**Hand-over note: folding agricultural spraying quadcopter drone**

The customer is a dealer who supplies small growers with terraced and wet plots that a tractor can't enter. They want a battery quadcopter that one person takes to the field, unfolds, fills and flies.

What they need:

- 300 machines a year. Mid-priced: growers compare prices closely, but a machine that fails in season loses the dealer.
- 10 litres (10 kg) of spray per flight.
- About 10 minutes of hover with a full tank on one charge. The dealer's chargers are for 12-cell lithium packs, 44.4 V nominal.
- No more than 18 kg with its battery and an empty tank.
- Folded, it must stand in a transport box of 800 x 800 mm, 650 mm high inside. Folding and unfolding take no tools.
- Folded arms must stay where they are put on a 20 degree slope.
- At least 2 L/min of spray, over a swath of 3 m or more, from 1.5 m above the crop.
- A filling opening at least 65 mm clear, reachable with the battery in place.
- Work in wind up to 8 m/s.
- A firm landing with a full tank, taken as three times the machine's weight.
- Outdoor use in rain, spray mist and mud, and a rinse after each day.
- A damaged propeller must be changed at the field's edge with hand keys.

The maker is a small drone factory. It has ordinary machining, sheet, tube and assembly work, and the usual outside suppliers for castings, composites, printed parts, plastics, rubber, electronics and coatings.

The designer's answer:

## What ten litres asks of the rotors

I budget 14.4 kg dry with the pack, so 24.4 kg at take-off. A tally of all pieces, with the frame in aluminium, points to 16.2 kg, so I size for 26.2 kg: 257 N, or 64 N a rotor.

With 737 mm propellers the ideal hover power is 4 x 64 N x 7.8 m/s = 2.0 kW. At about 63% overall efficiency the pack gives 3.2 kW. Ten minutes take 533 Wh, 75% of a 16 Ah pack (710 Wh).

Full throttle is 120 N a rotor at 4,070 rpm, 1.87 times the heavier weight. That is the margin for gusts on a fresh pack, and the load case for the arms.

## Choices that set the layout

| Choice | Alternative | Why it loses |
|---|---|---|
| 737 mm propellers | 610 mm | About 3.9 kW; ten minutes would use 91% of the pack |
| Tank slung between the legs | Tank above the body | Lifts 10 kg by 300 mm, and the machine's centre of mass by about 115 mm |
| Arms fold sideways | Arms fold down | The pod would land on the leg's strut: 314 mm from the centre against 328 mm |
| 130 degree fold | 90 degrees | Over 1,050 mm wide; turned 45 degrees in the box, still about 810 mm over the blades |
| A nozzle under each rotor | Spray boom | One more structure to fold; the four nozzles' fans should span the swath without it |

The rotors stand 919 mm apart, leaving 182 mm between discs.

## An arm that folds with its leads and hose inside

The arm is a 40 x 37 mm tube. At the outer root clamp's edge, 120 N x 515 mm gives 62 N m and 37 MPa. A 3 mm drain hole further out may triple the local stress to about 102 MPa, under half of 6061-T6's yield. Carbon tubes would save about 0.4 kg over four arms; the mass limit doesn't require it.

The hinge bolt stands 16 mm beside the tube's axis, which leaves the middle of the joint free for three leads and a 6 mm hose. A threaded sleeve draws the tongue's collar against the fork. The bolt only guides the fold and presses its spring and friction washers.

Leads and hose lie in coils in the inner tube. Of about 57 mm spare in the leads the fold draws 51 mm, so the coils must be set with care.

## Torque at each axis

| Axis | Needs | Has |
|---|---|---|
| Rotor, direct drive | 2.2 N m in hover, about 4.2 at full throttle | 3.4 N m rated, 6 peak |
| Fold | 4.5 N m x sin 20° = 1.5 N m | About 2.3 N m of friction |
| Blade pivot | Free to straighten | About 2 kN of pull at 4,070 rpm |
| Pump | 0.12 N m at 3,500 rpm, 44 W | 60 W unit |

At 100 rpm/V the motor idles at 4,440 rpm on 44.4 V, but 180 A over about 30 mΩ of cells and leads drops 5.4 V, which leaves 3,900: 4,070 rpm needs a fresh pack. The thrust left on a low one has to be worked out. Full throttle exceeds the rated torque and is for bursts. Two sealed 6901 bearings, 20.5 mm between centres, carry the bell.

## Tank, legs and landing

The tank rests on four hangers clamped to the legs' crossbars. At rest each splayed leg carries 129 N, 172 mm outboard of its upper clamps. The full tank with pack and pump hangs on each crossbar with 79 N, 62 mm outboard, and takes some of this moment back. The crossbar, 139 mm below the clamps, holds the rest by pulling on the tank: (129 N x 172 mm - 79 N x 62 mm) / 139 mm = 124 N. The plastic tank is therefore part of the landing gear.

At three times the weight a strut sees 193 N x 109 mm = 21 N m at the crossbar, 71 MPa in 18 x 1.5 mm tube.

## Materials and processes at 300 a year

| Pieces | Material | Process, and what it asks |
|---|---|---|
| Arm tubes, drop rods | 6061-T6 | Drawn tube, sawn, drilled and slotted in jigs |
| Centre plates | 6061-T6, 3 and 2.5 mm | Laser cut, flat |
| Clamps, pod housings | 6061-T6 | Milled; mostly one profile through the thickness |
| Fork, tongue, sleeve, motor bell | 6061-T6 | Turned, then milled |
| Propeller hub | 7075-T6, hard anodised | Milled with its pivots in one piece |
| Leg frames | 6061-T6 | Bent soft, welded, then heat treated |
| Battery tray | 5052-H32 | Laser cut, lips bent up |
| Blades | PA6-GF30 | Injection moulded, a mould for each hand |
| Canopy | ASA, 1.5 mm | Vacuum formed with 3 degrees of draft |
| Tank | HDPE, 3 mm | Rotationally moulded; threaded necks welded on |
| Drain baffles | PA6 | Turned, then slotted crosswise |
| Arm and plug seals, hose guards, skid pads | EPDM | Pressed in two-part moulds |

Rotational moulding makes a hollow tank without a core, in a simple mould. Motor stators and magnets, controllers, pump, flow meter, nozzles, fittings, pack and avionics are bought.

## Power and liquid routes

Hover draws 72 A and full throttle about 180 A. Two equal leads from the one pack share this through XT90 plugs: 36 A and 90 A each. A distribution board under the canopy feeds the arms.

Liquid runs from a strainer in the sump through flow meter and pump to both legs, up the struts and through the arms. The hoses have no joint inside the electronics bay.

The antenna mast stands 192 mm out on one arm. Its 61 mm antenna reaches 223 mm from the centre; the discs begin at 281 mm.

## Building and servicing it

Motors, propellers and arms are built on the bench, where motor bells and propellers are also balanced. Pump and tray go on the tank, then the legs, and the body on top. The arms drop into their saddles on dowels, which set the motors upright. Leads are plugged in before the upper plate and canopy close the bay.

Four screws release a propeller as a unit, through holes in its top plate. The outlet cap unscrews to clean the strainer.

## Check against the brief

| Target | Verdict |
|---|---|
| 10 L | To be measured; about 10.3 L |
| 10 min hover, 44.4 V | To be tested; 75% of the pack |
| 18 kg dry | To be weighed; 14.4 kg budget, 16.2 kg tally |
| Box 800 x 800 x 650 mm | Met: about 695 x 655 x 580 mm, blades laid back |
| No tools to fold | Not shown until the sleeve catches are drawn; the sleeves themselves turn by hand, at about 3 N m |
| Arms stay on 20 degrees | To be tested; 2.3 against 1.5 N m |
| 2 L/min | To be tested; about 2.4 L/min where a straight pump curve meets four size 02 tips |
| 3 m swath | To be tested; the fans alone span 5.2 m, before downwash |
| 65 mm opening, battery in place | Met: 74 mm, ahead of the body |
| Wind of 8 m/s | To be tested, also on a low pack |
| Landing at three times weight | To be tested; the tank's inserts are in the path |
| Rain, mist, mud and rinsing | To be tested; four open drains would admit a jet from below, so each has a baffle: an 18 mm floor blocks every straight path up its 6 mm bore, and side slots let the bay drain and breathe; the lead grommets' 14 x 3.6 mm slits stay partly open round their leads and must be sealed |
| Propeller change | Met: one 2.5 mm hand key for four M3 screws, which need fresh thread lock |
| Mid price | Not costed; pieces and moulds have to be priced at 300 a year |

Weak spots, all still open:

- **Blades.** Lift alone would bend the neck to about 130 MPa (60 N x 204 mm on 92 mm³), past wet PA6-GF30's strength of about 115 MPa. Rotation relieves much of this; what remains has to be worked out, with fatigue, and the neck thickened if it fails. A spin test then comes before flight.
- **Fold joint.** About 3 N m by hand gives some 0.3 kN of preload, too little to keep the faces fully closed in flight. The sleeve takes the rest in tension. Wear from this opening has to be worked out, or the preload raised. A catch, released by hand, must stop it from unscrewing in flight. That need is missed so far. The catch has to hold the sleeve at whatever angle it comes tight: one flute back, 20 degrees, is 0.08 mm of thread and loses all the preload. Its teeth, its spring and its seat on the fork have to be worked out.
- **Root clamps.** The outer clamp's cap on each arm takes 1.4 kN. Spread round the bore as in a bearing, this would bring a 4 mm crown to about 330 MPa, past 6061-T6's yield of 276 MPa. The crown is 6 mm thick and sees about 140 MPa. The screws' own pull isn't in this sum, so a bench pull beyond full thrust must prove the clamp.
- **Battery plugs.** They reach their 90 A rating at full throttle. A short behind them could draw some 1.7 kA (50.4 V over about 30 mΩ of cells and leads), so the pack has a 200 A fuse in each positive lead, inside its case. Even shared by both leads, such a short is four times a fuse's rating. Either fuse carries all 180 A of full throttle should the other lead drop out, but the plug left then runs at twice its rating. A throttle limit or a larger plug must prevent that.
- **Mast.** It rings near 60 Hz: above the rotors' 50 Hz in hover, but they pass it on the way to 68 Hz. It must be stiffened or damped.
- **One lost motor** brings the machine down. The flight controller must be set to keep it below 5 m/s over the ground, no more than 20 m above the lowest terrace, and inside a boundary drawn round the plot. A dead fall from 20 m takes 2.0 s and ends 10 m further on, but the rotors that still pull can drive it beyond that. How far outside the boundary people must stand has to be worked out from how soon the controller cuts the motors.

Open points:

- Sleeve catches, which the model that follows doesn't have: no release without them.
- Proof of the root clamps, blades and fold joints, the thrust left on a low pack, the cures for plugs, mast and lead grommets, and the distance at which people must stand: these too hold up release.

design.py (build123d, millimetres) builds the pieces and their assembly, and ends with product, the parts list, where each made piece names the folder of its shop programs. Its other words: bodies: what moves as one, the first standing still; joins: how the copies of a body hold; joints: a tree, each at 0 in the pose drawn; stops: copies that meet at the end of a range; cables: drawn only; order: each copy with the way it comes from, and how far; show: about six seconds of the product at work; comes_out: pulls right out; carries: the load of its use; yearly: how many are made in a year; spec: the ratings, loads, sizes and flows of such a product; drives: what moves each axis; tools: tool points with their payload; balances: it walks, flies, swims or balances; tolerances: datums, sizes and fits that matter, by piece. Part 1 of 4:

FILE: design.py
"""10 litre folding spray quadcopter. The filler neck points forward (-y)."""
import functools
import math

from build123d import *


# ---- Main axes
ARM_AZIMUTHS = (315, 45, 135, 225)
ARM_Z = 444
FOLD_R, ROTOR_R = 314, 650
FOLD_ANGLE = 130
ROTOR_HANDS = ("CW", "CCW", "CW", "CCW")
ROTOR_POSE = (38, -39, 39, -43)
BLADE_POSE = ((-1, 1), (0, -1), (2, -2), (4, -4))

# ---- Threads: pitch, tap drill, clearance hole
THREADS = {3: (0.5, 2.5, 3.4), 4: (0.7, 3.3, 4.5), 5: (0.8, 4.2, 5.5)}
M3_CLEAR, M4_CLEAR, M5_CLEAR = (THREADS[d][2] for d in (3, 4, 5))
M3_SINK, M3_COUNTERBORE = 6.72, 6
LEAD_IN = 0.5
DOWEL_D, DOWEL_L, DOWEL_TIGHT_D, DOWEL_FREE_D = 2.5, 6, 2.48, 2.6  # ISO 2338 pins that clock the tubes

# ---- Centre plates; corners are (x, y, radius) of the right half
PLATE_Z, PLATE_T = 417, 3
DECK_Z = PLATE_Z + PLATE_T
PLATE_CORNERS = ((0, -158, 0), (66, -156, 30), (137, -85, 18), (124, -66, 20), (124, 66, 20), (137, 85, 18), (70, 152, 40), (0, 166, 60))
FACE_R, PLATE_RIM = 157, 2
HOSE_HOLE, HOSE_HOLE_D = (107, 30), 9
LEAD_SLOT, LEAD_SLOT_SIZE = (113, -14), (19, 10)  # an XT60 plug passes it
GROMMET_WALL, GROMMET_LIP, GROMMET_SLIT = 1.5, 0.8, (14, 3.6)
DECK_DRAINS, DECK_DRAIN_D = ((50, -144), (72, 128)), 8  # they drain the bay and vent the barometers, each through a baffle
BAFFLE_BORE, BAFFLE_NECK, BAFFLE_FLOOR, BAFFLE_SLOT = 6, (12, 8), (18, 2), 5
TOP_T = 2.5
TOP_CORNERS = ((0, -84, 0), (36, -84, 12), (71, -123, 5), (119, -75, 5), (84, -36, 12), (84, 36, 12), (119, 75, 5), (71, 123, 5), (36, 84, 12), (0, 84, 0))
TOP_WINDOW, TOP_WINDOW_R, KEY_HOLE_D = 112, 14, 4

# ---- Arm root clamps
CLAMP_RADII = (83, 131)
CLAMP_T, CLAMP_GAP = 8, 0.8
CLAMP_HALF = ARM_Z - DECK_Z
CLAMP_WAIST, CLAMP_FOOT, CLAMP_BAR = 27, 33, 6
CLAMP_SCREW_Y, FOOT_SCREW_Y, TOP_SCREW_Y = 23.5, 28, 16
CLAMP_COUNTERBORE = 8
ARM_CAP_H = CLAMP_HALF + 2  # a crown of 6 over the tube
TOP_Z = ARM_Z + ARM_CAP_H

# ---- Canopy; crown rows are y, half width at the canopy's flat top, crest x, and the heights of crest, valley and middle
CANOPY_H, CANOPY_WALL, CANOPY_DRAFT, CANOPY_EDGE = 61, 1.5, 3, 10
RIM_GASKET_T, RIM_GASKET_INSET, FOAM_SQUEEZE = 2, 3.5, 0.3
CANOPY_Z = DECK_Z + RIM_GASKET_T * (1 - FOAM_SQUEEZE)
CROWN_ROWS = ((-147, 60, 50, -3, -6, -5), (-128, 68, 54, 4, 0, 1), (-98, 74, 59, 12, 7, 10), (-55, 80, 64, 21, 16, 19), (0, 84, 67, 27, 22, 25),
              (50, 83, 65, 26, 21, 24), (98, 70, 54, 14, 10, 13), (138, 46, 33, -3, -4, -3))
SCOOP_CORNERS, SCOOP_DEPTH, SCOOP_DRAFT = ((30, -170, 0), (49, -64, 8)), 4, 25
BLISTER_AT, BLISTER_R, BLISTER_L, BLISTER_H = (0, -112), 31, 76, 7
ARM_NOTCH_R = 23
TAIL_NOTCH, CANOPY_HOLE_D = (26, 19, 4), 4
BRACKET_SIZE, BRACKET_AT, BRACKET_SCREW_Z = (21, 7, 9), (122, 47), 5.5
BRACKET_HOLES, BRACKET_THREAD_L = (11, 17.5), 6.2
SEAL_R, SEAL_T, SEAL_NECK, SEAL_GRIP = 26, 4, 4.5, 1.4
PLUG_SEAL_L, PLUG_SEAL_GRIP, PLUG_SEAL_EYE = 14, 0.3, (20.2, 8.8)

# ---- Distribution board and avionics
BOARD_SIZE, BOARD_CUT, BOARD_T = (108, 144), 20, 2
BOARD_POSTS, POST_HOLE_D, SPACER_H = 34, 3.2, 6
BOARD_Z = DECK_Z + SPACER_H
BOARD_TOP = BOARD_Z + BOARD_T
SOCKET_R, AUX_SOCKET_X = 61, 42
BATTERY_PADS_X, BATTERY_PADS_Y = (-22.5, -7.5, 7.5, 22.5), 62
PMU_SOCKET, SIGNAL_HEADER_Y = (-14, -64), 43
ARM_HEADER = (64, 15)
XT30, XT60, XT90, XH = (10.2, 5.2, 16), (15.6, 8.2, 24), (21, 10.4, 36), (9.9, 5.8, 10)  # mated pairs
XT30_PITCH, XT60_PITCH, XT90_PITCH = 5, 7.2, 11  # pins of XT30, XT60 and XT90 connectors
XT30_HOLE, XT60_HOLE, BATTERY_HOLE = 1.8, 4.5, 4.4
HOLDER_SIZE, HOLDER_AT, HOLDER_SCREW_X, HOLDER_EYE_Z = (36, 6, 19), (36, 146), 14.3, 10
CONTROLLER_SIZE, FOAM_T = (40, 54, 15), 3
PMU_SIZE, PMU_AT = (34, 40, 13), (-14, -112)
RECEIVER_SIZE, RECEIVER_AT = (25, 46, 14), (20, -111)
STATUS_SIZE, STATUS_AT = (24, 24, 13), (0, 146)
MODULE_PAD, LAMP_PAD, PAD_T = (22, 36), (20, 20), 4  # closed-cell foam lifts the modules and the lamp off the deck
MODULE_Z = DECK_Z + PAD_T
LENS_D, LENS_L, LENS_Z, LENS_WINDOW_D = 7, 3, 8.5, 8

# ---- Arm tubes and fold; u runs along the arm from the pin, which is the hinge bolt
TUBE_D, TUBE_BORE = 40, 37
TUBE_ROOT, TUBE_END = 78, ROTOR_R - 47
WEEP_D, WEEP_RADII = 3, (175, 552)  # each tube drains through its underside
BATTERY_LEAD_D, ARM_LEAD_D, SIGNAL_LEAD_D, BRAID_D = 6.5, 4, 2, 9
BUNG_L, BUNG_GRIP, BUNG_POCKET = 8, 1, (14, 5, 5)  # the pocket's radius, top and depth
BUNG_LEAD_V, BUNG_LEAD_Z = 9, 11
HOSE_ENTRY = round(sum(HOSE_HOLE) / math.sqrt(2))  # the hose enters the tube's side, outboard of the bung
PIN_V, PIN_D, PIN_L, PIN_THREAD_L = 16, 4, 22.5, 7
PIN_HEAD, PIN_SOCKET = (5.4, 4), (3, 2.4)  # for an ISO 2936 key of 3
PIN_GUIDE_D, PIN_RUN_D = 5.5, 4.2  # the fork guides the head; the tongue is free, so that the butt faces alone set the arm straight
# Three DIN 6796 washers in series, each pressed 0.1 flatter, load a phenolic washer with 1.5 kN: 2.3 N m of drag holds an arm on a slope of 30 degrees
PIVOT_WASHER, CONE_FREE, CONE_FITTED, CONES = (4.3, 9, 1), 1.3, 1.2, 3
RECESS_D, CONE_SEAT_Z = 9.5, -5
SPIGOT_D, SPIGOT_L, SPIGOT_SCREW = 36.8, 32, 26
FOLD_BORE, FORK_BORE, FOLD_D = 30, 31, 45.2
FORK_FLARE = (34, 3.5)  # the leads and the hose slide into the fork over it
FLANGE_U, FLANGE_T = -33, 3
LAND_D, LAND_L, LOCK_RING = 48.3, 2, (45, 2)  # O-ring 45 x 2 in the thread's relief
LOCK_THREAD, LOCK_PITCH = 48, 1.5  # M48 x 1.5
RELIEF_W, THREAD_END_U = 2.5, -17.5
BUTT_U, COLLAR_T = 15, 3
CHEEK_STEP = 1.5
TONGUE_H, TONGUE_PLAY, TONGUE_NOSE_U = 18, 0.2, -5
TONGUE_V = (-17, 20.4)
PASSAGE_V, PASSAGE_SIZE = -3.5, (22, 13)
HORN_U, HORN_R, HORN_TIP_V = 5, 16, 13.5  # the hose bends round the fold bush's horn at R19, and the leads round the hose at R27
HORN_V = PIN_V + HORN_U / math.tan(math.radians(FOLD_ANGLE / 2))
SPOT_D, SPOT_Z = 9, -12
# At full fold the tongue's side lies flat on a land of the fork's slot, which begins at STOP_V.
SLOT_U = -8
STOP_V = PIN_V + (TONGUE_V[1] - PIN_V + SLOT_U * math.sin(math.radians(FOLD_ANGLE))) / math.cos(math.radians(FOLD_ANGLE))
INNER_L = FOLD_R + FLANGE_U - TUBE_ROOT
OUTER_START = FOLD_R + BUTT_U + COLLAR_T
OUTER_L = TUBE_END - OUTER_START
SINK_PROUD = 0.3
HOSE_EXIT, HOSE_SLOT, HOSE_SLOPE = ROTOR_R - 116, (20, 9.5), 56
GUARD_RIM, GUARD_PROUD, GUARD_LIP_T, GUARD_EYE = 3, 3.5, 2, (12.5, 6.5)
SLEEVE_D, SLEEVE_L, SLEEVE_U = 52, 50, -29
SLEEVE_BORE, SLEEVE_LIP_D, SLEEVE_THREAD = 45.5, 41.5, (3.5, 14)
SLEEVE_MOUTH_D, SLEEVE_CONE = 48.6, 20  # the mouth squeezes the O-ring 15%, and cones lead the sleeve over the collar
FLUTES, FLUTE_D, FLUTE_DEPTH, FLUTE_L = 18, 10, 0.7, 40

# ---- Motor pod; z is measured from the arm's axis, and -x points to the body
MOTOR_D = 88
BASE_Z, BASE_FLOOR, BASE_WALL = (-12, 9.5), 3, 2.5
POD_SOCKET_X = (-93, TUBE_END - ROTOR_R)
POD_NECK_X, POD_NECK_HALF, POD_SHELL_R = -45, 29, 22.5
POD_FILLET, POD_SCREW_Z, POD_END_WALL = 7.5, 6.5, 1.8
POD_SCREWS_X, POD_SCREW_Y = (-86, -58), 25
POD_WINDOW, POD_WINDOW_X = (12, 18), (-81, -62)
POD_DOWEL_X = sum(POD_WINDOW_X) / 2
POD_WAIST_HALF, POD_WAIST_L, POD_WAIST_R = 23, 19, 5.5
LEAD_WAY_Z = -6.2
BUSH_BORE, BUSH_L, BUSH_FLANGE, BUSH_GRIP = (10.4, 4), 6, 1, 0.5
PHASE_HOLE_X, PHASE_SLOT = 34, (16, 6)
BULLET_D, BULLET_L, BULLET_Z = 5.5, 18, (2.6, -3, -8.6)
COVER_T, COVER_SKIN, COVER_SCREW_R, COVER_NOTCH = 6, 2, 40.5, (6.4, 3.2)
COVER_D, COVER_NOSE = 87, (-44.5, 21)
COVER_POCKET_R, COVER_ISLAND_R = 34, 18
DRAIN_D, DRAIN_R = 2.5, 31
COVER_Z = BASE_Z[0] - COVER_T
LAMP_SIZE, LAMP_X, LAMP_HOLE = (14, 38, 11), -37.5, 5
ESC_SIZE = (52, 46, 12)
STATOR_D, STATOR_BORE, STATOR_Z, STATOR_SLOTS = 81, 52, (15, 35), 36
RING_Z, RING_BORE, MAGNET_BORE, MAGNETS = (11, 39), 85, 81.8, 42
CARRIER_FLANGE_D, CARRIER_PILOT_D, CARRIER_Z = 56, 30, 7
CARRIER_SCREW_R, CARRIER_POCKET, CARRIER_POCKET_Z = 20, (15, 24), 17
BEARING_BORE, BEARING_D, BEARING_W, BEARING_RING_D = 12, 24, 6, 15.8  # 6901
BEARING_SEAT_D, JOURNAL_D = 24.02, 12.005  # a bonded slip fit, and k5
BEARING_SHOULDER_D, CARRIER_LIP, SEAT_PLAY = 21, 1.5, 0.04
BEARING_Z = (CARRIER_Z, STATOR_Z[1] - CARRIER_LIP - BEARING_W)
KEEPER_D, KEEPER_Z = 33, (CARRIER_Z - 1.5, CARRIER_Z - 0.15)  # the base's lip under the lower bearing
BELL_TOP, BELL_WEB, BELL_SPIGOT_Z, BELL_HUB_D = 44, 2.5, 36, 31
BELL_BEVEL = (6, 1.2)
BELL_VENTS, BELL_VENT_W = 6, 22
SHAFT_SEAT_D, SHAFT_PRESS, SHAFT_HEAD = 13, 0.03, (15, 2)
RETAINER, SHAFT_END_Z = (15.5, 2.5), CARRIER_Z + 0.3  # the shaft ends short, so the retainer clamps the inner rings

# ---- Propeller; blade rows are x from the pivot, leading edge, chord, pitch in degrees, camber, thickness, nose land, tail land
PROPELLER_D = 737  # 29 x 10 inch: 120 N at 4,070 rpm
HUB_SCREW_R, HUB_T, HUB_HALF_W = 11.5, 4, 17
PIVOT_X, BOSS_D, BOSS_TOP = 34, 20, 54
PIVOT_D, PIVOT_PLAY, BOLT_L, BOLT_HOLE = 10, 0.2, 22, 5.2
POST_X, POST_D = 16, 7
WASHER_T = 1
SPRING_WASHER, SPRING_FREE, SPRING_FITTED = (10.5, 18, 0.8), 1.6, 1.2  # DIN 137 A10: about 220 N, for 0.4 N m of drag
ROOT_D, ROOT_T, SHANK_L = 28, 6, 5
BLADE_Z = BOSS_TOP + WASHER_T + ROOT_T / 2
SPRING_Z = BLADE_Z + ROOT_T / 2 + WASHER_T
HUB_PLATE_Z, HUB_PLATE_T = SPRING_Z + SPRING_FITTED, 3.5
BLADE_ROWS = ((SHANK_L, ROOT_D / 2, ROOT_D, 0, 0, ROOT_T, ROOT_T, ROOT_T), (20, 13.5, 30, 7, 0.3, 4.6, 3.8, 3.4), (40, 14, 40, 17, 1.4, 5, 2, 1.4), (58, 15, 55, 19.5, 2.7, 5, 1.2, 0.9),
              (76, 16, 61, 19, 3, 4.8, 1.2, 0.9), (108, 16.5, 59, 16, 3, 4.6, 1.2, 0.9), (155, 16.5, 54, 12, 2.7, 4.2, 1.2, 0.9), (212, 16, 47, 9.5, 2.4, 3.5, 1.1, 0.9),
              (270, 15, 39, 7.5, 2, 2.8, 1, 0.9), (313, 14, 33, 6.5, 1.6, 2.3, 1, 0.9), (PROPELLER_D / 2 - PIVOT_X, 8, 25, 6.5, 1.2, 1.8, 1, 0.9))
BLADE_STATIONS = ((0, 0, 0), (0.05, 0.46, 0.23), (0.14, 0.8, 0.58), (0.3, 1, 0.94), (0.55, 0.85, 0.94), (0.8, 0.45, 0.56), (1, 0, 0))  # shares of chord, thickness and camber
BLADE_RISE = (0, 0, -0.8, -1.4, -1.5, -1.3, -0.8, 0, 0.8, 1.4, 0)
BLADE_STOP = round(90 + math.degrees(math.acos((ROOT_D + POST_D) / 2 / (PIVOT_X - POST_X))), 1)

# ---- Nozzle drop
MOUNT_D, MOUNT_T, MOUNT_SCREW_R = 36, 17, 13.5
MOUNT_NECK_D, MOUNT_L, MOUNT_BORE_L = 20, 60, 36
ROD_D, ROD_BORE = 15, 12
ROD_Z = (-149, COVER_Z - MOUNT_L + MOUNT_BORE_L)
ROD_SLOT_Z, ROD_SLOT = -94, (20, 7)
ROD_PIN_Z = -52
NOZZLE_COLLAR, NOZZLE_LUG_R, NOZZLE_SCREW_Z = (18, 9), 11.2, ROD_Z[0] + 5
ROD_LOCK_ANGLES, ROD_LOCK_D = (135, 225), 3.1  # a hole for each diagonal, so that every fan lies across the flight
NOZZLE_CAP_Z, NOZZLE_TIP_Z, NOZZLE_VALVE_Z = -190, -215, -168
UNION_AT, UNION_SLOPE = (-64, -60), 28

# ---- Landing gear
LEG_D, LEG_WALL, LEG_BEND_R = 18, 1.5, 36
PAD_D, PAD_L, PAD_Y, PAD_MOUTH = 33, 34, 184, 12
LEG_TOP, SKID_X = (108, PLATE_Z - 18), 280
LEG_SPLAY = math.degrees(math.atan2(SKID_X - LEG_TOP[0], LEG_TOP[1] - PAD_D / 2))
LEG_DROP = math.hypot(SKID_X - LEG_TOP[0], LEG_TOP[1] - PAD_D / 2)
LEG_KNEE_Y, LEG_RAKE = 139, 15
CROSSBAR_Z = 260
CROSSBAR_DROP = (LEG_TOP[1] - CROSSBAR_Z) / math.cos(math.radians(LEG_SPLAY))
CROSSBAR_X = LEG_TOP[0] + CROSSBAR_DROP * math.sin(math.radians(LEG_SPLAY))
CROSSBAR_HALF = LEG_KNEE_Y + CROSSBAR_DROP * math.tan(math.radians(LEG_RAKE))
CROSSBAR_SHORT, VENT_D = 4.5, 3
SOCKET_Y, SOCKET_L, SOCKET_CAP_L, SOCKET_FLANGE = 90, 38, 32, (19, 8)
SOCKET_SCREW_X, SOCKET_SCREW_Y, SOCKET_PINCH_Y = (-15, -8.5), 15, 9
SOCKET_THREAD_L = 6.5
SOCKET_TOP = PLATE_Z - LEG_TOP[1]
TUBE_CAP_R, TUBE_CAP_EAR, TUBE_CAP_T, TUBE_CAP_SCREW_Z = 11.5, 17.5, 6, 14

# ---- Tank; outlines are the right half seen from the front and from above, and the whole from the side
TANK_WALL, TANK_EDGE, TANK_CREASE, POCKET_LIP = 3, 8, 3, 6
TANK_Z, TANK_RIDGE_Z = (164, 322), 254
TANK_FRONT = ((63, TANK_Z[0]), (159, TANK_RIDGE_Z), (130, TANK_Z[1]))
TANK_PLAN = ((104, -144), (170, -78), (170, 72), (96, 144))
TANK_SIDE = ((-100, 158), (104, 158), (138, 215), (138, 330), (-138, 330), (-138, 222))
TANK_FACET = ((110, 138, 248), (1, 1.1, -0.95))
FILLER_AT, FILLER_TILT, FILLER_R, FILLER_FLARE = (0, -216, 320), 14, 55, 7
FILLER_SIDE = ((-290, 308), (-125, 211), (-112, 211), (-112, 308), (-175, 345), (-290, 345))
STEP_Z, STEP_HALF_W, STEP_EDGE, POCKET_EDGE = 203, 58, 6, 4
FRONT_STEP, REAR_STEP = (-152, -90, 250), (90, 156, 290)
SUMP_Y, SUMP_Z, SUMP_R, SUMP_EDGE = -56, 148, (24, 45), 6
FRONT_RECESS = (50, -104, 210)  # half width, back wall, top
PUMP_RECESS, PUMP_GROOVE_Y = (50, 86, 6, 44), (22, 68)
STRAP_Y, STRAP_W, STRAP_T, CHANNEL = (-45, 65), 25, 1.5, (40, 4)
HANGER_Y, HANGER_X, HANGER_Z, POCKET_W = 56, 139, CROSSBAR_Z - 11, 44
RIB_Y, RIB_W, RIB_L, RIB_H = HANGER_Y - 14, 6, 10, 2.5  # a rib beside each hanger
BEAD_ENDS, BEAD_R, BEAD_DEPTH = ((78, 42), (122, 8)), 14, 3.5
INSERT_SIZES, INSERT_FLOOR = {4: (8, 10), 5: (10, 12)}, 1.5  # diameter and length for each thread
INSERT_GRIP, INSERT_WELL = 0.08, 1  # the hole is so much under the insert's body, and so much deeper; the knurl stands 0.2 proud of the body
SHRINK_SLOT_W, TRAY_SLOT_L, PUMP_SLOT_L = 5, 11, 7.5  # slots that take up the scatter of the tank's shrinkage
FLOOR_INSERT_X, FLOOR_INSERT_Y = 42, (-18, 27, 72)
STEP_INSERTS = ((42, -120), (30, 142))
TRAY_INSERTS = (104, (-75, 95))
FILLER_THREAD, FILLER_PITCH, FILLER_BORE, FILLER_HOLE, FILLER_H = 100, 3, 74, 80, 20  # M100 x 3
FILLER_MOUTH_D, FILLER_FOOT_T = 90, 4  # a narrow lip for the gasket over a wide foot for the weld
CAP_D, CAP_H, CAP_TOP, CAP_GAP, CAP_DISH, CAP_RIBS = 108, 24, 3, 0.7, 0.8, 24
CAP_FLUTE_D, OUTLET_FLUTE_D, CAP_FLUTE_DEPTH, CAP_RIM = 10, 4, 1, 3
GASKET_T, FILLER_GASKET_T, THREAD_RELIEF = 2, 3, 0.2
VENT_AT, VENT_HOLE, VENT_GRIP, VENT_BARB = (-30, -6), 8, 0.6, 10
OUTLET_THREAD, OUTLET_PITCH, OUTLET_BORE, OUTLET_HOLE, OUTLET_H = 39, 2, 24, 30, 10  # M39 x 2
OUTLET_CAP_D, OUTLET_CAP_H, OUTLET_RIBS = 46, 18, 16
STRAINER_RIM = (27, 1)
PORT_THREAD, PORT_PITCH, PORT_THREAD_L = 13.16, 1.337, 7  # G1/4, through the cap's top
HANGER_W = 14

# ---- Battery, pump and plumbing
TRAY_W, TRAY_Y, TRAY_T, TRAY_SLOT_X = 236, 10, 1.5, 108
TRAY_LIPS, TRAY_LIP_H, TRAY_BEND_R, PACK_PLAY = ((0, 68), (-76, 24), (76, 24)), 10.5, 1.5, 1  # middle and width of each lip
PACK_SIZE, PACK_EDGE, PACK_FOOT, PACK_SEAM_Z = (184, 190, 48), 16, 6, 12
BUCKLE_SIZE, BUCKLE_Z = (13, STRAP_W + 6, 4), 9
TRAY_PAD, TRAY_PAD_Y = (170, 25, 1), 76  # strips that keep the pack off the metal
PACK_Z = TANK_Z[1] + TRAY_T + TRAY_PAD[2]
PACK_PLUG_AT = (50, 197, 343)
PUMP_X, PUMP_Z, PUMP_Y, PUMP_PORT = -6, 142, 5, (102, -12)
PUMP_PLATE_T, PUMP_FEET, PUMP_FOOT_T = 5, (32, (45, 63)), 3.6
PUMP_EAR_R, PUMP_WAIST, PUMP_PLATE_SLOT = 9, 47, (38.5, 22, 6)
OUTLET_ELBOW_Z = 107
FEED_ELBOW_AT, METER_AT = (84, SUMP_Y, OUTLET_ELBOW_Z), (86, 32, 122)
TEE_AT, SIDE_TEE_AT = (6, -39, 117), (164, 0, 238)
HOSE_D, ARM_HOSE_D, HOSE_WALL, GRIP_L = 8, 6, 1, 12  # push-fit sizes

# ---- Antennas
MAST_R, MAST_Z, MAST_TIE_Z = 192, (ARM_Z + 23, 563), 540
MAST_D, PUCK_LEAD_D = 5, 2
MAST_FOOT, MAST_SHELF = (10, 14, 32), (6, 9, 14)
PUCK_D, PUCK_Z, PUCK_SEAM_Z, PUCK_GLAND = 61, (566, 580), 4.5, (5, 2.5, 7.5)
AERIAL_D, AERIAL_L, AERIAL_FOOT = 6.5, 45, 20
AERIAL_PLACES = ((1, 239, -90), (2, 211, 0))  # arm, radius, angle round the tube
TIE_W, TIE_T, HOSE_TIE_DROPS = 3.6, 1.2, (42, 116)

LOW, HIGH = (Align.CENTER, Align.CENTER, Align.MIN), (Align.CENTER, Align.CENTER, Align.MAX)
CUT = Mode.SUBTRACT


def sin(degrees):
    return math.sin(math.radians(degrees))


def cos(degrees):
    return math.cos(math.radians(degrees))


def tan(degrees):
    return math.tan(math.radians(degrees))


def polar(radius, degrees):
    return radius * cos(degrees), radius * sin(degrees)


def both_sides(half):
    """A whole outline from its right half."""
    return [*half, *[(-x, *rest) for x, *rest in half[::-1] if x]]


def four(x, y):
    return [(x, -y), (x, y), (-x, y), (-x, -y)]


def outline(corners, plane=Plane.XY, inset=0):
    """A face through corners (x, y) or (x, y, radius)."""
    with BuildSketch() as sketch:
        with BuildLine():
            Polyline(*[c[:2] for c in corners], close=True)
        make_face()
        for x, y, *radius in corners:
            if any(radius):
                fillet(sketch.vertices().sort_by_distance((x, y, 0))[0], radius[0])
        if inset:
            offset(amount=-inset, kind=Kind.INTERSECTION)
    face = sketch.face()
    return plane * (face if face.normal_at().Z > 0 else -face)


def about_z(profile):
    """The half section (radius, z) of a round piece."""
    return outline(profile, Plane.XZ)


def about_x(profile):
    """The half section (radius, x) of a round piece that lies along x."""
    return outline([(x, r, *edge) for r, x, *edge in profile])


def facing(at, normal):
    return Plane(at, z_dir=normal).location


class TappedHole(BasePartObject):
    """A blind thread, with its tap drill two pitches deeper."""

    def __init__(self, d, depth):
        pitch, drill, _ = THREADS[d]
        floor = depth + 2 * pitch
        with BuildPart() as hole:
            revolve(about_z([(0, 0), (d / 2, 0), (d / 2, -depth), (drill / 2, -depth), (drill / 2, -floor), (0, -floor - drill / 2 / tan(70))]), Axis.Z)
        super().__init__(hole.part, mode=CUT)


# ================================================================ Body

def plate_outline(inset=0):
    return outline(both_sides(PLATE_CORNERS)[1:], inset=inset)


def on_arms(radii, sides):
    """Points of the plates that lie at these radii along each arm and so far to its sides."""
    return [(r * cos(a) - v * sin(a), r * sin(a) + v * cos(a)) for a in ARM_AZIMUTHS for r in radii for v in sides]


FOOT_HOLES = on_arms(CLAMP_RADII, (-FOOT_SCREW_Y, FOOT_SCREW_Y))
TOP_HOLES = on_arms(CLAMP_RADII, (-TOP_SCREW_Y, TOP_SCREW_Y))
POST_HOLES = four(BOARD_POSTS, BOARD_POSTS)
KEY_HOLES = on_arms(CLAMP_RADII, (-CLAMP_SCREW_Y, CLAMP_SCREW_Y))
SOCKET_SCREWS = [(x, end * SOCKET_SCREW_Y) for x in SOCKET_SCREW_X for end in (-1, 1)]
SOCKET_HOLES = [(sx * (LEG_TOP[0] + x), sy * SOCKET_Y + y) for sx, sy in four(1, 1) for x, y in SOCKET_SCREWS]
BRACKET_PLATE_HOLES = [(sx * (BRACKET_AT[0] - x), sy * BRACKET_AT[1]) for sx, sy in four(1, 1) for x in BRACKET_HOLES]
HOLDER_HOLES = [(side * HOLDER_AT[0] + x, HOLDER_AT[1]) for side in (1, -1) for x in (-HOLDER_SCREW_X, HOLDER_SCREW_X)]


def lead_slots():
    with BuildSketch() as slots:
        with Locations(LEAD_SLOT, (-LEAD_SLOT[0], LEAD_SLOT[1])):
            SlotOverall(*LEAD_SLOT_SIZE, rotation=90)
    return slots.sketch


def make_lower_plate():
    with BuildPart() as plate:
        extrude(plate_outline(-PLATE_RIM), PLATE_T)
        with Locations(*POST_HOLES, *SOCKET_HOLES, *BRACKET_PLATE_HOLES, *HOLDER_HOLES):
            Hole(M3_CLEAR / 2)
        with Locations(*[facing(p, (0, 0, -1)) for p in FOOT_HOLES]):
            CounterSinkHole(M3_CLEAR / 2, M3_SINK / 2, counter_sink_angle=90)
        with Locations(*four(*HOSE_HOLE)):
            Hole(HOSE_HOLE_D / 2)
        with Locations(*both_sides(DECK_DRAINS)):
            Hole(DECK_DRAIN_D / 2)
        extrude(lead_slots(), PLATE_T, mode=CUT)
    return plate.part


def make_drain_baffle():  # its top is flush with the deck; its floor lies across every straight path up the bore
    (neck_d, neck_l), (floor_d, floor_t) = BAFFLE_NECK, BAFFLE_FLOOR
    stem, bore = DECK_DRAIN_D / 2 - 0.05, BAFFLE_BORE / 2
    with BuildPart() as baffle:
        revolve(about_z([(0, -neck_l - floor_t), (floor_d / 2, -neck_l - floor_t), (floor_d / 2, -neck_l), (neck_d / 2, -neck_l), (neck_d / 2, 0),
                         (stem, 0), (stem, PLATE_T), (bore, PLATE_T), (bore, -neck_l), (0, -neck_l)]), Axis.Z)
        with Locations((0, 0, -neck_l)):
            Box(2 * neck_d, BAFFLE_SLOT, BAFFLE_SLOT, align=LOW, mode=CUT)
            Box(BAFFLE_SLOT, 2 * neck_d, BAFFLE_SLOT, align=LOW, mode=CUT)
    return baffle.part


def rim_gasket_outline():
    length, width, _ = BRACKET_SIZE
    with BuildSketch() as sketch:
        add(plate_outline(-PLATE_RIM))
        add(plate_outline(RIM_GASKET_INSET), mode=CUT)
        with Locations(*four(BRACKET_AT[0] - length / 2, BRACKET_AT[1])):
            Rectangle(length, width + 1, mode=CUT)
    return sketch.face()


def make_rim_gasket():  # soft closed-cell sponge under the canopy's rim and its seals
    with BuildPart() as gasket:
        extrude(rim_gasket_outline(), RIM_GASKET_T)
    return gasket.part


def top_outline():
    with BuildSketch() as sketch:
        add(outline([c for c in both_sides(TOP_CORNERS) if c[0]]))
        RectangleRounded(TOP_WINDOW, TOP_WINDOW, TOP_WINDOW_R, mode=CUT)
    return sketch.face()


def make_upper_plate():
    with BuildPart() as plate:
        extrude(top_outline(), TOP_T)
        with Locations(*TOP_HOLES):
            Hole(M3_CLEAR / 2)
        # A key reaches the clamp screws, so they are tightened with this plate in place.
        with Locations(*KEY_HOLES):
            Hole(KEY_HOLE_D / 2)
    return plate.part


def clamp_outline(way):
    """Half of an arm clamp across the tube: way is 1 for the cap, -1 for the saddle."""
    end = ARM_CAP_H if way > 0 else CLAMP_HALF
    flare = end - CLAMP_BAR
    half = [(CLAMP_WAIST, CLAMP_GAP / 2, 0), (CLAMP_WAIST, flare - (CLAMP_FOOT - CLAMP_WAIST), 6), (CLAMP_FOOT, flare, 0), (CLAMP_FOOT, end, 0)]
    with BuildSketch() as sketch:
        add(outline(both_sides([(y, way * z, r) for y, z, r in half])))
        Circle(TUBE_D / 2, mode=CUT)
    return Plane.YZ * sketch.face()


def make_arm_saddle():
    with BuildPart() as saddle:
        extrude(clamp_outline(-1), CLAMP_T / 2, both=True)
        with Locations(*[(0, y, -CLAMP_GAP / 2) for y in (-CLAMP_SCREW_Y, CLAMP_SCREW_Y)]):
            TappedHole(3, 8)
        with Locations(*[facing((0, y, -CLAMP_HALF), (0, 0, -1)) for y in (-FOOT_SCREW_Y, FOOT_SCREW_Y)]):
            TappedHole(3, 6)
        Hole(DOWEL_TIGHT_D / 2)
    return saddle.part


def make_arm_cap():
    with BuildPart() as cap:
        extrude(clamp_outline(1), CLAMP_T / 2, both=True)
        with Locations(*[(0, y, ARM_CAP_H) for y in (-CLAMP_SCREW_Y, CLAMP_SCREW_Y)]):
            CounterBoreHole(M3_CLEAR / 2, M3_COUNTERBORE / 2, CLAMP_COUNTERBORE)
        with Locations(*[(0, y, ARM_CAP_H) for y in (-TOP_SCREW_Y, TOP_SCREW_Y)]):
            TappedHole(3, 7)
    return cap.part


def crown_section(row, inset):
    y, base, crest, high, valley, middle = row
    z = CANOPY_H - inset
    half = [(0, z + middle), (0.55 * crest, z + valley), (crest - 0.3 * inset, z + high), (base + 4 - 1.1 * inset, CANOPY_H - 8)]
    with BuildSketch(Plane.XZ.offset(-y)) as section:
        with BuildLine():
            points = [(-x, h) for x, h in half[:0:-1]] + half
            Spline(*points, tangents=[(0.45, 1), (1, 0), (1, 0), (1, 0), (1, 0), (1, 0), (0.45, -1)])
            Line(points[-1], points[0])
        make_face()
    return section.sketch


def canopy_crown(inset):
    """Two crests with a hump between them, and a scoop let into the front."""
    with BuildPart() as crown:
        whole = loft([crown_section(row, inset) for row in CROWN_ROWS])
        extrude(outline(both_sides(SCOOP_CORNERS), Plane.XY.offset(CANOPY_H - 10 - inset), -inset * tan(45 - SCOOP_DRAFT / 2)), 45, taper=-SCOOP_DRAFT, mode=CUT)
        add(Pos(0, 0, -SCOOP_DEPTH) * whole)
    return crown.part


def canopy_blister(inset):
    with BuildPart() as blister:
        with BuildSketch(Plane.XY.offset(CANOPY_H + BLISTER_H - BLISTER_R)):
            with Locations(BLISTER_AT):
                Ellipse(BLISTER_R - inset, BLISTER_L / 2 - inset)
            split(bisect_by=Plane.YZ)
        revolve(axis=Axis((0, 0, CANOPY_H + BLISTER_H - BLISTER_R), (0, 1, 0)))
    return blister.part


@functools.cache
def canopy_skin(inset):
    """The canopy's outer body; with its wall as inset, the forming tool."""
    with BuildPart() as skin:
        extrude(plate_outline(inset), CANOPY_H - inset, taper=CANOPY_DRAFT)
        fillet(skin.edges().group_by(Axis.Z)[-1], CANOPY_EDGE - inset)
        add(canopy_crown(inset))
        add(canopy_blister(inset))
    return skin.part


def arch(radius, down, plane):
    """Round at the top, and straight down from its centre."""
    with BuildSketch() as sketch:
        Circle(radius)
        Rectangle(2 * radius, down, align=(Align.CENTER, Align.MAX))
        split(bisect_by=Plane((0, -down, 0), z_dir=(0, 1, 0)))
    return plane * sketch.face()


def arm_notch(azimuth):
    return arch(ARM_NOTCH_R, 30, Plane((*polar(FACE_R - 12, azimuth), ARM_Z - CANOPY_Z), x_dir=polar(1, azimuth + 90), z_dir=polar(1, azimuth)))


def tail_notch(side):
    w, h, corner = TAIL_NOTCH
    return outline([(side * HOLDER_AT[0] + x, z, r) for x, z, r in both_sides([(w / 2, -6, 0), (w / 2, h, corner)])], Plane.XZ.offset(-145))


CANOPY_SCREW_Z = DECK_Z + BRACKET_SCREW_Z
LENS_WINDOW = (0, PLATE_CORNERS[-1][1], DECK_Z + LENS_Z - CANOPY_Z)


def make_canopy():
    with BuildPart() as canopy:
        add(canopy_skin(0))
        add(canopy_skin(CANOPY_WALL), mode=CUT)
        for azimuth in ARM_AZIMUTHS:
            extrude(arm_notch(azimuth), 20, mode=CUT)
        for side in (1, -1):
            extrude(tail_notch(side), 25, dir=(0, 1, 0), mode=CUT)
        with Locations(*[facing((0, y, CANOPY_SCREW_Z - CANOPY_Z), (1, 0, 0)) for y in (-BRACKET_AT[1], BRACKET_AT[1])]):
            Hole(CANOPY_HOLE_D / 2)
        with Locations(facing(LENS_WINDOW, (0, 1, 0))):
            Hole(LENS_WINDOW_D / 2, 6)
    return canopy.part


def make_canopy_bracket():
    length, width, height = BRACKET_SIZE
    with BuildPart() as bracket:
        Box(length, width, height, align=(Align.MAX, Align.CENTER, Align.MIN))
        with Locations(*[(-x, 0) for x in BRACKET_HOLES]):
            Hole(3 / 2)
        with Locations(facing((0, 0, BRACKET_SCREW_Z), (1, 0, 0))):
            TappedHole(3, BRACKET_THREAD_L)
    return bracket.part


def make_arm_seal():
    with BuildPart() as seal:
        extrude(arch(SEAL_R, ARM_Z - CANOPY_Z, Plane.YZ), SEAL_T)
        extrude(arch(ARM_NOTCH_R, ARM_Z - CANOPY_Z, Plane.YZ), -SEAL_NECK)
        Cylinder((TUBE_D - SEAL_GRIP) / 2, 20, rotation=(0, 90, 0), mode=CUT)
    return seal.part


def make_plug_seal():  # it grips an XT90 socket and fills the canopy's notch
    (width, height, corner), grip = TAIL_NOTCH, PLUG_SEAL_GRIP
    with BuildPart() as seal:
        with BuildSketch(Plane.XZ):
            add(outline(both_sides([(width / 2 + grip, 0, 0), (width / 2 + grip, height + grip, corner + grip)])))
            with Locations((0, DECK_Z + HOLDER_EYE_Z - CANOPY_Z)):
                RectangleRounded(*PLUG_SEAL_EYE, 2, mode=CUT)
        extrude(amount=PLUG_SEAL_L / 2, both=True)
    return seal.part


def holder_outline():
    width, _, height = HOLDER_SIZE
    with BuildSketch() as sketch:
        add(outline(both_sides([(width / 2, 0, 0), (width / 2, height, 4)])))
        with Locations((0, HOLDER_EYE_Z)):
            RectangleRounded(XT90[0] + 0.1, XT90[1] + 0.1, 2.2, mode=CUT)
    return Plane.XZ * sketch.face()


def make_plug_holder():
    with BuildPart() as holder:
        extrude(holder_outline(), HOLDER_SIZE[1] / 2, both=True)
        with Locations(*[facing((x, 0, 0), (0, 0, -1)) for x in (-HOLDER_SCREW_X, HOLDER_SCREW_X)]):
            TappedHole(3, 6)
    return holder.part


BOARD_CORNERS = both_sides([(BOARD_SIZE[0] / 2 - BOARD_CUT, -BOARD_SIZE[1] / 2), (BOARD_SIZE[0] / 2, BOARD_CUT - BOARD_SIZE[1] / 2),
                            (BOARD_SIZE[0] / 2, BOARD_SIZE[1] / 2 - BOARD_CUT), (BOARD_SIZE[0] / 2 - BOARD_CUT, BOARD_SIZE[1] / 2)])


def make_distribution_board():
    with BuildPart() as board:
        extrude(outline(BOARD_CORNERS), BOARD_T)
        with Locations(*POST_HOLES):
            Hole(POST_HOLE_D / 2)
        with Locations(*on_arms([SOCKET_R], (-XT60_PITCH / 2, XT60_PITCH / 2)), *four(AUX_SOCKET_X, XT60_PITCH / 2)):
            Hole(XT60_HOLE / 2)
        with Locations(*[(x, BATTERY_PADS_Y) for x in BATTERY_PADS_X]):
            Hole(BATTERY_HOLE / 2)
        with Locations(PMU_SOCKET), GridLocations(XT30_PITCH, 0, 2, 1):
            Hole(XT30_HOLE / 2)
    return board.part


# ================================================================ Arm and fold

def drilled_tube(length, screw_x, dowel_x, weep_x):
    with BuildPart() as tube:
        revolve(about_x([(TUBE_BORE / 2, 0), (TUBE_D / 2, 0), (TUBE_D / 2, length), (TUBE_BORE / 2, length)]), Axis.X)
        with Locations(*[facing((screw_x, 0, way * (TUBE_D / 2 + SINK_PROUD)), (0, 0, way)) for way in (1, -1)]):
            CounterSinkHole(M3_CLEAR / 2, M3_SINK / 2, 5, counter_sink_angle=90)
        for x, d in ((dowel_x, DOWEL_FREE_D), (weep_x, WEEP_D)):
            with Locations(facing((x, 0, -TUBE_D / 2), (0, 0, -1))):
                Hole(d / 2, 4)
    return tube.part


INNER_HOLES = (INNER_L - SPIGOT_SCREW, CLAMP_RADII[0] - TUBE_ROOT, WEEP_RADII[0] - TUBE_ROOT)
OUTER_HOLES = (SPIGOT_SCREW, ROTOR_R + POD_DOWEL_X - OUTER_START, WEEP_RADII[1] - OUTER_START)


def make_inner_tube():
    with BuildPart() as tube:
        add(drilled_tube(INNER_L, *INNER_HOLES))
        # A hole in each side, so that one tube serves left and right arms.
        with Locations(facing((HOSE_ENTRY - TUBE_ROOT, 0, 0), (0, 1, 0))):
            Hole(HOSE_HOLE_D / 2)
    return tube.part


def make_root_bung():  # it shuts the tube off from the bay, and grips the three leads, which enter by slits
    r, (pocket_r, pocket_top, pocket_depth) = (TUBE_BORE + BUNG_GRIP) / 2, BUNG_POCKET
    with BuildPart() as bung:
        revolve(about_x([(0, -GROMMET_WALL), (TUBE_D / 2, -GROMMET_WALL), (TUBE_D / 2, 0), (r, 0), (r, BUNG_L - 1), (r - 1, BUNG_L), (0, BUNG_L)]), Axis.X)
        with BuildSketch(Plane.YZ.offset(-GROMMET_WALL)) as pocket:
            Circle(pocket_r)
            split(bisect_by=Plane.XZ.offset(-pocket_top))
            fillet(pocket.vertices().group_by(Axis.Y)[-1], 3)
        extrude(amount=pocket_depth, mode=CUT)
        for v, d in ((-BUNG_LEAD_V, ARM_LEAD_D), (0, SIGNAL_LEAD_D), (BUNG_LEAD_V, ARM_LEAD_D)):
            with Locations(facing((0, v, BUNG_LEAD_Z), (1, 0, 0))):
                Hole(d / 2)
    return bung.part


def hose_slot():
    with BuildSketch() as slot:
        with Locations((HOSE_EXIT - OUTER_START, 0)):
            SlotOverall(*HOSE_SLOT)
    return slot.face()


def make_outer_tube():
    with BuildPart() as tube:
        add(drilled_tube(OUTER_L, *OUTER_HOLES))
        extrude(hose_slot(), -TUBE_D, mode=CUT)
    return tube.part


def make_hose_guard():  # it lines the hose's slot, and its rim stops the lock sleeve short of the hose
    top = GUARD_LIP_T - TUBE_BORE / 2
    with BuildPart() as guard:
        extrude(Pos(0, 0, -TUBE_D / 2 - GUARD_PROUD) * oval(HOSE_SLOT, 2 * GUARD_RIM), 2 * GUARD_PROUD)
        fillet(guard.edges().group_by(Axis.Z)[0], 1)
        Cylinder(TUBE_D / 2, TUBE_D, rotation=(0, 90, 0), mode=CUT)
        extrude(Pos(0, 0, top) * oval(HOSE_SLOT, BUSH_GRIP), -2 * GUARD_LIP_T - 1)
        with BuildPart():  # the lip inside the tube
            extrude(Pos(0, 0, top) * oval(HOSE_SLOT, 2 * GROMMET_LIP), -2 * GUARD_LIP_T)
            Cylinder(TUBE_BORE / 2, TUBE_D, rotation=(0, 90, 0), mode=Mode.INTERSECT)
        extrude(oval(GUARD_EYE), -TUBE_D, mode=CUT)
    return guard.part


FORK_END = FLANGE_U - SPIGOT_L
LAND_U = FLANGE_U + FLANGE_T
RELIEF_U = LAND_U + LAND_L
FORK_SPIGOT = [(SPIGOT_D / 2 - LEAD_IN, FORK_END), (SPIGOT_D / 2, FORK_END + LEAD_IN), (SPIGOT_D / 2, FLANGE_U), (SLEEVE_D / 2, FLANGE_U)]
FORK_LAND = [(SLEEVE_D / 2, LAND_U), (LAND_D / 2, LAND_U), (LAND_D / 2, RELIEF_U)]
FORK_RELIEF = [(FOLD_D / 2, RELIEF_U), (FOLD_D / 2, RELIEF_U + RELIEF_W)]
FORK_NOSE = [(LOCK_THREAD / 2, RELIEF_U + RELIEF_W), (LOCK_THREAD / 2, THREAD_END_U - 1), (LOCK_THREAD / 2 - 1, THREAD_END_U), (FOLD_D / 2, THREAD_END_U),
             (FOLD_D / 2, BUTT_U - LEAD_IN), (FOLD_D / 2 - LEAD_IN, BUTT_U)]
FORK_MOUTH = [(FORK_BORE / 2, BUTT_U), (FORK_BORE / 2, RELIEF_U), (FOLD_BORE / 2, LAND_U)]
FORK_THROAT = [(FORK_FLARE[0] / 2, FORK_END), (FOLD_BORE / 2, FORK_END + FORK_FLARE[1])]
CHEEK_Z = (TONGUE_H + TONGUE_PLAY) / 2


def pin_spot():
    with BuildSketch() as spot:
        with Locations((0, PIN_V + 5)):
            SlotCenterToCenter(10, SPOT_D, rotation=90)
    return spot.face()


def fork_slot():
    """The slot seen along the pin: its floor, and the land that stops the tongue."""
    far = SLEEVE_D / 2
    return outline([(SLOT_U, -far), (far, -far), (far, far), (SLOT_U + (far - STOP_V) / tan(FOLD_ANGLE), far), (SLOT_U, STOP_V)])


def make_hinge_fork():
    with BuildPart() as fork:
        revolve(about_x([*FORK_THROAT[::-1], *FORK_SPIGOT, *FORK_LAND, *FORK_RELIEF, *FORK_NOSE, *FORK_MOUTH]), Axis.X)
        extrude(fork_slot(), CHEEK_Z, both=True, mode=CUT)
        # The cheeks' corners step back, so that the collar swings past them.
        with Locations((BUTT_U - CHEEK_STEP, PIN_V - 1, 0)):
            Box(5, 20, 60, align=(Align.MIN, Align.MIN, Align.CENTER), mode=CUT)
        extrude(Pos(0, 0, SPOT_Z) * pin_spot(), -15, mode=CUT)
        with Locations((0, PIN_V)):
            Hole(PIN_D / 2)
            Cylinder(PIN_GUIDE_D / 2, -SPOT_Z, align=HIGH, mode=CUT)
        with Locations((FLANGE_U - SPIGOT_SCREW, 0)):
            Hole(3 / 2)
    return fork.part


COLLAR_U = BUTT_U + COLLAR_T
TONGUE_END = COLLAR_U + SPIGOT_L
TONGUE_SPIGOT = [(FOLD_D / 2, COLLAR_U - LEAD_IN), (FOLD_D / 2 - LEAD_IN, COLLAR_U), (SPIGOT_D / 2, COLLAR_U), (SPIGOT_D / 2, TONGUE_END - LEAD_IN), (SPIGOT_D / 2 - LEAD_IN, TONGUE_END)]


FRICTION_Z, PIN_Z = CHEEK_Z - PIVOT_WASHER[2], CONE_SEAT_Z - CONES * CONE_FITTED
HOSE_V = HORN_V - HORN_R - ARM_HOSE_D / 2
BRAID_V = HOSE_V - (ARM_HOSE_D + BRAID_D + 1) / 2


def tongue_outline(inset=0, corner=1):
    with BuildSketch(Plane.YZ) as sketch:
        with Locations((sum(TONGUE_V) / 2, 0)):
            RectangleRounded(TONGUE_V[1] - TONGUE_V[0] - 2 * inset, TONGUE_H - 2 * inset, corner)
    return sketch.sketch.face()


def passage(grow=0):
    return Plane.YZ.shift_origin((0, PASSAGE_V, 0)) * oval(PASSAGE_SIZE, grow)


def washer_recess():
    """Open to the side, where the washers are pushed in until its corner centres them on the pin."""
    with BuildSketch() as sketch:
        with Locations((RECESS_D / 2, PIN_V - RECESS_D / 2)):
            RectangleRounded(2 * RECESS_D, 2 * RECESS_D, RECESS_D / 2, align=(Align.MAX, Align.MIN))
    return sketch.face()


def make_hinge_tongue():
    with BuildPart() as tongue:
        revolve(about_x([(0, BUTT_U), (FOLD_D / 2, BUTT_U), *TONGUE_SPIGOT, (FOLD_BORE / 2, TONGUE_END), (FOLD_BORE / 2, COLLAR_U), (0, COLLAR_U)]), Axis.X)
        extrude(Pos(TONGUE_NOSE_U, 0, 0) * tongue_outline(), BUTT_U - TONGUE_NOSE_U)
        extrude(passage(), COLLAR_U, both=True, mode=CUT)
        chamfer(tongue.faces().sort_by(Axis.X)[0].inner_wires()[0].edges(), LEAD_IN)
        for z, way in ((FRICTION_Z, 1), (CONE_SEAT_Z, -1)):
            extrude(Pos(0, 0, z) * washer_recess(), way * TONGUE_H, mode=CUT)
        with Locations((0, PIN_V)):
            Hole(PIN_RUN_D / 2)
        with Locations((COLLAR_U + SPIGOT_SCREW, 0)):
            Hole(3 / 2)
    return tongue.part


PIN_SHANK = [(PIN_D / 2 - LEAD_IN, PIN_L), (PIN_D / 2, PIN_L - LEAD_IN), (PIN_D / 2, 0), (PIN_HEAD[0] / 2, 0)]
PIN_CROWN = [(PIN_HEAD[0] / 2 - 0.3, -PIN_HEAD[1]), (PIN_HEAD[0] / 2, 0.3 - PIN_HEAD[1])]

def make_hinge_bolt():  # its head passes the lower cheek and bears on the spring washers, so it doesn't bend the fork
    key, depth = PIN_SOCKET
    with BuildPart() as bolt:
        revolve(about_z([(0, PIN_L), *PIN_SHANK, *PIN_CROWN[::-1], (0, -PIN_HEAD[1])]), Axis.Z)
        with BuildSketch(Plane.XY.offset(-PIN_HEAD[1])):
            RegularPolygon(key / 2, 6, major_radius=False)
        extrude(amount=depth, mode=CUT)
    return bolt.part


def make_fold_bush():  # slit, closed round the leads and the hose, and squeezed on them by the tongue; its flange covers the tongue's nose
    horn = Pos(HORN_U, HORN_V) * disc(2 * HORN_R)
    with BuildPart() as bush:
        extrude(Pos(TONGUE_NOSE_U, 0, 0) * passage(BUSH_GRIP), COLLAR_U - TONGUE_NOSE_U)
        extrude(Pos(COLLAR_U, 0, 0) * passage(2 * GROMMET_LIP), GROMMET_WALL)
        extrude(Pos(TONGUE_NOSE_U, 0, 0) * tongue_outline(LEAD_IN, 3), -GROMMET_WALL)
        with BuildSketch() as crest:
            with Locations((TONGUE_NOSE_U, HORN_TIP_V)):
                Rectangle(HORN_R, HORN_R, align=Align.MAX)
            add(horn, mode=Mode.INTERSECT)
            fillet(crest.vertices().sort_by(Axis.X)[0], 1)
        extrude(amount=PASSAGE_SIZE[1] / 2, both=True)
        with BuildSketch():
            with Locations((HORN_U, BRAID_V)):
                Rectangle(HORN_R, HORN_TIP_V - BRAID_V, align=(Align.MAX, Align.MIN))
            add(horn, mode=CUT)
        extrude(amount=BRAID_D / 2, both=True, mode=CUT)
        with BuildSketch(Plane.YZ):
            for v, d in ((BRAID_V, BRAID_D), (HOSE_V, ARM_HOSE_D)):
                with Locations((v, 0)):
                    Circle(d / 2)
            with Locations(((BRAID_V + HOSE_V) / 2, 0)):
                Rectangle(HOSE_V - BRAID_V, ARM_HOSE_D / 2)
        extrude(amount=TONGUE_END, both=True, mode=CUT)
    return bush.part


SLEEVE_LIP = COLLAR_U - SLEEVE_U
SLEEVE_OUTSIDE = [(SLEEVE_D / 2 - LEAD_IN, 0), (SLEEVE_D / 2, LEAD_IN), (SLEEVE_D / 2, SLEEVE_L - 1), (SLEEVE_D / 2 - 1, SLEEVE_L)]
SLEEVE_RELIEF_R, SLEEVE_RELIEF_END = LOCK_THREAD / 2 + 0.1, SLEEVE_THREAD[1] + RELIEF_W
SLEEVE_MOUTH = [(SLEEVE_MOUTH_D / 2 + LEAD_IN, 0), (SLEEVE_MOUTH_D / 2, 1), (SLEEVE_MOUTH_D / 2, SLEEVE_THREAD[0])]
SLEEVE_CONE_R = LOCK_THREAD / 2 - 0.8
SLEEVE_THROAT = [(SLEEVE_CONE_R, SLEEVE_RELIEF_END), (SLEEVE_BORE / 2, SLEEVE_RELIEF_END + (SLEEVE_CONE_R - SLEEVE_BORE / 2) / tan(SLEEVE_CONE)),
                 (SLEEVE_BORE / 2, SLEEVE_LIP), (SLEEVE_LIP_D / 2, SLEEVE_LIP)]
FLUTE_CIRCLE = (SLEEVE_D + FLUTE_D) / 2 - FLUTE_DEPTH


def make_lock_sleeve():
    start, end = SLEEVE_THREAD
    inside = [*SLEEVE_MOUTH, (LOCK_THREAD / 2, start), (LOCK_THREAD / 2, end), (SLEEVE_RELIEF_R, end), (SLEEVE_RELIEF_R, SLEEVE_RELIEF_END), *SLEEVE_THROAT, (SLEEVE_LIP_D / 2, SLEEVE_L)]
    with BuildPart() as sleeve:
        revolve(about_x([*SLEEVE_OUTSIDE, *inside[::-1]]), Axis.X)
        with Locations(Plane.YZ.offset(SLEEVE_L)), PolarLocations(FLUTE_CIRCLE, FLUTES):
            Cylinder(FLUTE_D / 2, FLUTE_L, align=HIGH, mode=CUT)
    return sleeve.part


# ================================================================ Motor pod

COVER_SCREWS = [polar(COVER_SCREW_R, a) for a in (45, 135, 225, 315)]
CARRIER_SCREWS = [polar(CARRIER_SCREW_R, a) for a in (45, 135, 225, 315)]
HUB_SCREWS = [polar(HUB_SCREW_R, a) for a in (45, 135, 225, 315)]
POD_SCREWS = [(x, y) for x in POD_SCREWS_X for y in (-POD_SCREW_Y, POD_SCREW_Y)]
MOUNT_SCREWS = [(0, -MOUNT_SCREW_R), (0, MOUNT_SCREW_R)]
DRAINS = [(0, -DRAIN_R), (0, DRAIN_R)]


def disc(d):
    with BuildSketch() as sketch:
        Circle(d / 2)
    return sketch.face()


def annulus(inner, outer):
    with BuildSketch() as sketch:
        Circle(outer)
        Circle(inner, mode=CUT)
    return sketch.face()


def socket_outline(way, hollow=True):
    """Half of the pod's tube socket across the arm: way is 1 for the clamp, -1 for the base."""
    lug = abs(BASE_Z[way > 0])
    with BuildSketch() as sketch:
        Circle(POD_SHELL_R)
        Rectangle(2 * POD_NECK_HALF, 2 * lug)
        fillet([v for v in sketch.vertices() if abs(v.X) < POD_SHELL_R and abs(abs(v.Y) - lug) < 0.01], POD_FILLET)
        if hollow:
            Circle(TUBE_D / 2, mode=CUT)
        split(bisect_by=Plane((0, way * CLAMP_GAP / 2, 0), z_dir=(0, way, 0)))
    return Plane.YZ * sketch.face()


def keyhole(d, nose_x, half_width, corner=0):
    """A disc with a neck toward the body."""
    with BuildSketch() as sketch:
        Circle(d / 2)
        Rectangle(-nose_x, 2 * half_width, align=(Align.MAX, Align.CENTER))
        fillet([v for v in sketch.vertices() if nose_x + 1 < v.X < 0], POD_FILLET)
        if corner:
            fillet(sketch.vertices().group_by(Axis.X)[0], corner)
    return sketch.face()


def base_cavity():
    with BuildSketch() as sketch:
        Circle(MOTOR_D / 2 - BASE_WALL)
        with Locations(*COVER_SCREWS):
            Circle(4, mode=CUT)
        fillet([v for v in sketch.vertices() if abs(math.hypot(v.X, v.Y) - MOTOR_D / 2 + BASE_WALL) < 0.01 and abs(v.Y) > 1], 3.5)
    return sketch.face()


def phase_slot():
    with BuildSketch() as slot:
        with Locations((PHASE_HOLE_X, 0)):
            SlotOverall(*PHASE_SLOT, rotation=90)
    return slot.face()


def oval(size, grow=0):
    with BuildSketch() as sketch:
        SlotOverall(size[0] + grow, size[1] + grow)
    return sketch.face()


def lead_way():
    return Plane.YZ.shift_origin((0, 0, LEAD_WAY_Z)) * oval(LEAD_SLOT_SIZE)


def socket_windows():
    with BuildSketch() as windows:
        with Locations(*[(x, 0) for x in POD_WINDOW_X]):
            RectangleRounded(*POD_WINDOW, 4)
    return windows.sketch


def socket_waist():
    """The scallops between the screws' lugs."""
    with BuildSketch() as waist:
        with Locations(*[(sum(POD_SCREWS_X) / 2, side * (POD_WAIST_HALF + 7)) for side in (1, -1)]):
            RectangleRounded(POD_WAIST_L, 14, POD_WAIST_R)
    return waist.sketch


def make_pod_base():
    bottom, top = BASE_Z
    with BuildPart() as base:
        extrude(Pos(0, 0, bottom) * keyhole(MOTOR_D, POD_NECK_X, POD_NECK_HALF), top - bottom)
        extrude(Pos(POD_NECK_X, 0, 0) * socket_outline(-1, hollow=False), POD_NECK_X - POD_SOCKET_X[1], dir=(-1, 0, 0))
        extrude(Pos(POD_SOCKET_X[1], 0, 0) * socket_outline(-1), POD_SOCKET_X[1] - POD_SOCKET_X[0], dir=(-1, 0, 0))
        extrude(Pos(0, 0, bottom) * base_cavity(), top - bottom - BASE_FLOOR, mode=CUT)
        extrude(phase_slot(), top, mode=CUT)
        extrude(Pos(0, 0, KEEPER_Z[0]) * disc(KEEPER_D), top - KEEPER_Z[0])
        with Locations((0, 0, top)):
            CounterBoreHole(BEARING_SHOULDER_D / 2, CARRIER_PILOT_D / 2, top - KEEPER_Z[1])
        with Locations(*CARRIER_SCREWS):
            Hole(M3_CLEAR / 2)
        with Locations(*POD_SCREWS):
            Hole(3 / 2)
        with Locations(*[facing((*p, bottom), (0, 0, -1)) for p in COVER_SCREWS]):
            TappedHole(3, 6.5)
        extrude(Pos(POD_SOCKET_X[1], 0, 0) * lead_way(), 9, dir=(1, 0, 0), mode=CUT)
        extrude(socket_windows(), -POD_SHELL_R, mode=CUT)
        extrude(socket_waist(), -POD_SHELL_R, mode=CUT)
        with Locations((POD_DOWEL_X, 0)):
            Hole(DOWEL_TIGHT_D / 2)
    return base.part


def make_pod_clamp():
    start, end = POD_SOCKET_X
    with BuildPart() as clamp:
        extrude(Pos(start, 0, 0) * socket_outline(1), end - start, dir=(1, 0, 0))
        extrude(Pos(end, 0, 0) * socket_outline(1, hollow=False), POD_END_WALL, dir=(1, 0, 0))
        extrude(socket_windows(), POD_SHELL_R, mode=CUT)
        extrude(socket_waist(), POD_SHELL_R, mode=CUT)
        with Locations(*[(*p, POD_SHELL_R) for p in POD_SCREWS]):
            CounterBoreHole(M3_CLEAR / 2, M3_COUNTERBORE / 2, POD_SHELL_R - POD_SCREW_Z)
    return clamp.part


COVER_BEVEL = 1.5


def cover_outline():
    return keyhole(COVER_D, *COVER_NOSE, corner=2)


def cover_notches():
    with BuildSketch() as notches:
        with PolarLocations(COVER_SCREW_R + 4, 4, start_angle=45):
            SlotCenterToCenter(8, COVER_NOTCH[0])
    return notches.sketch
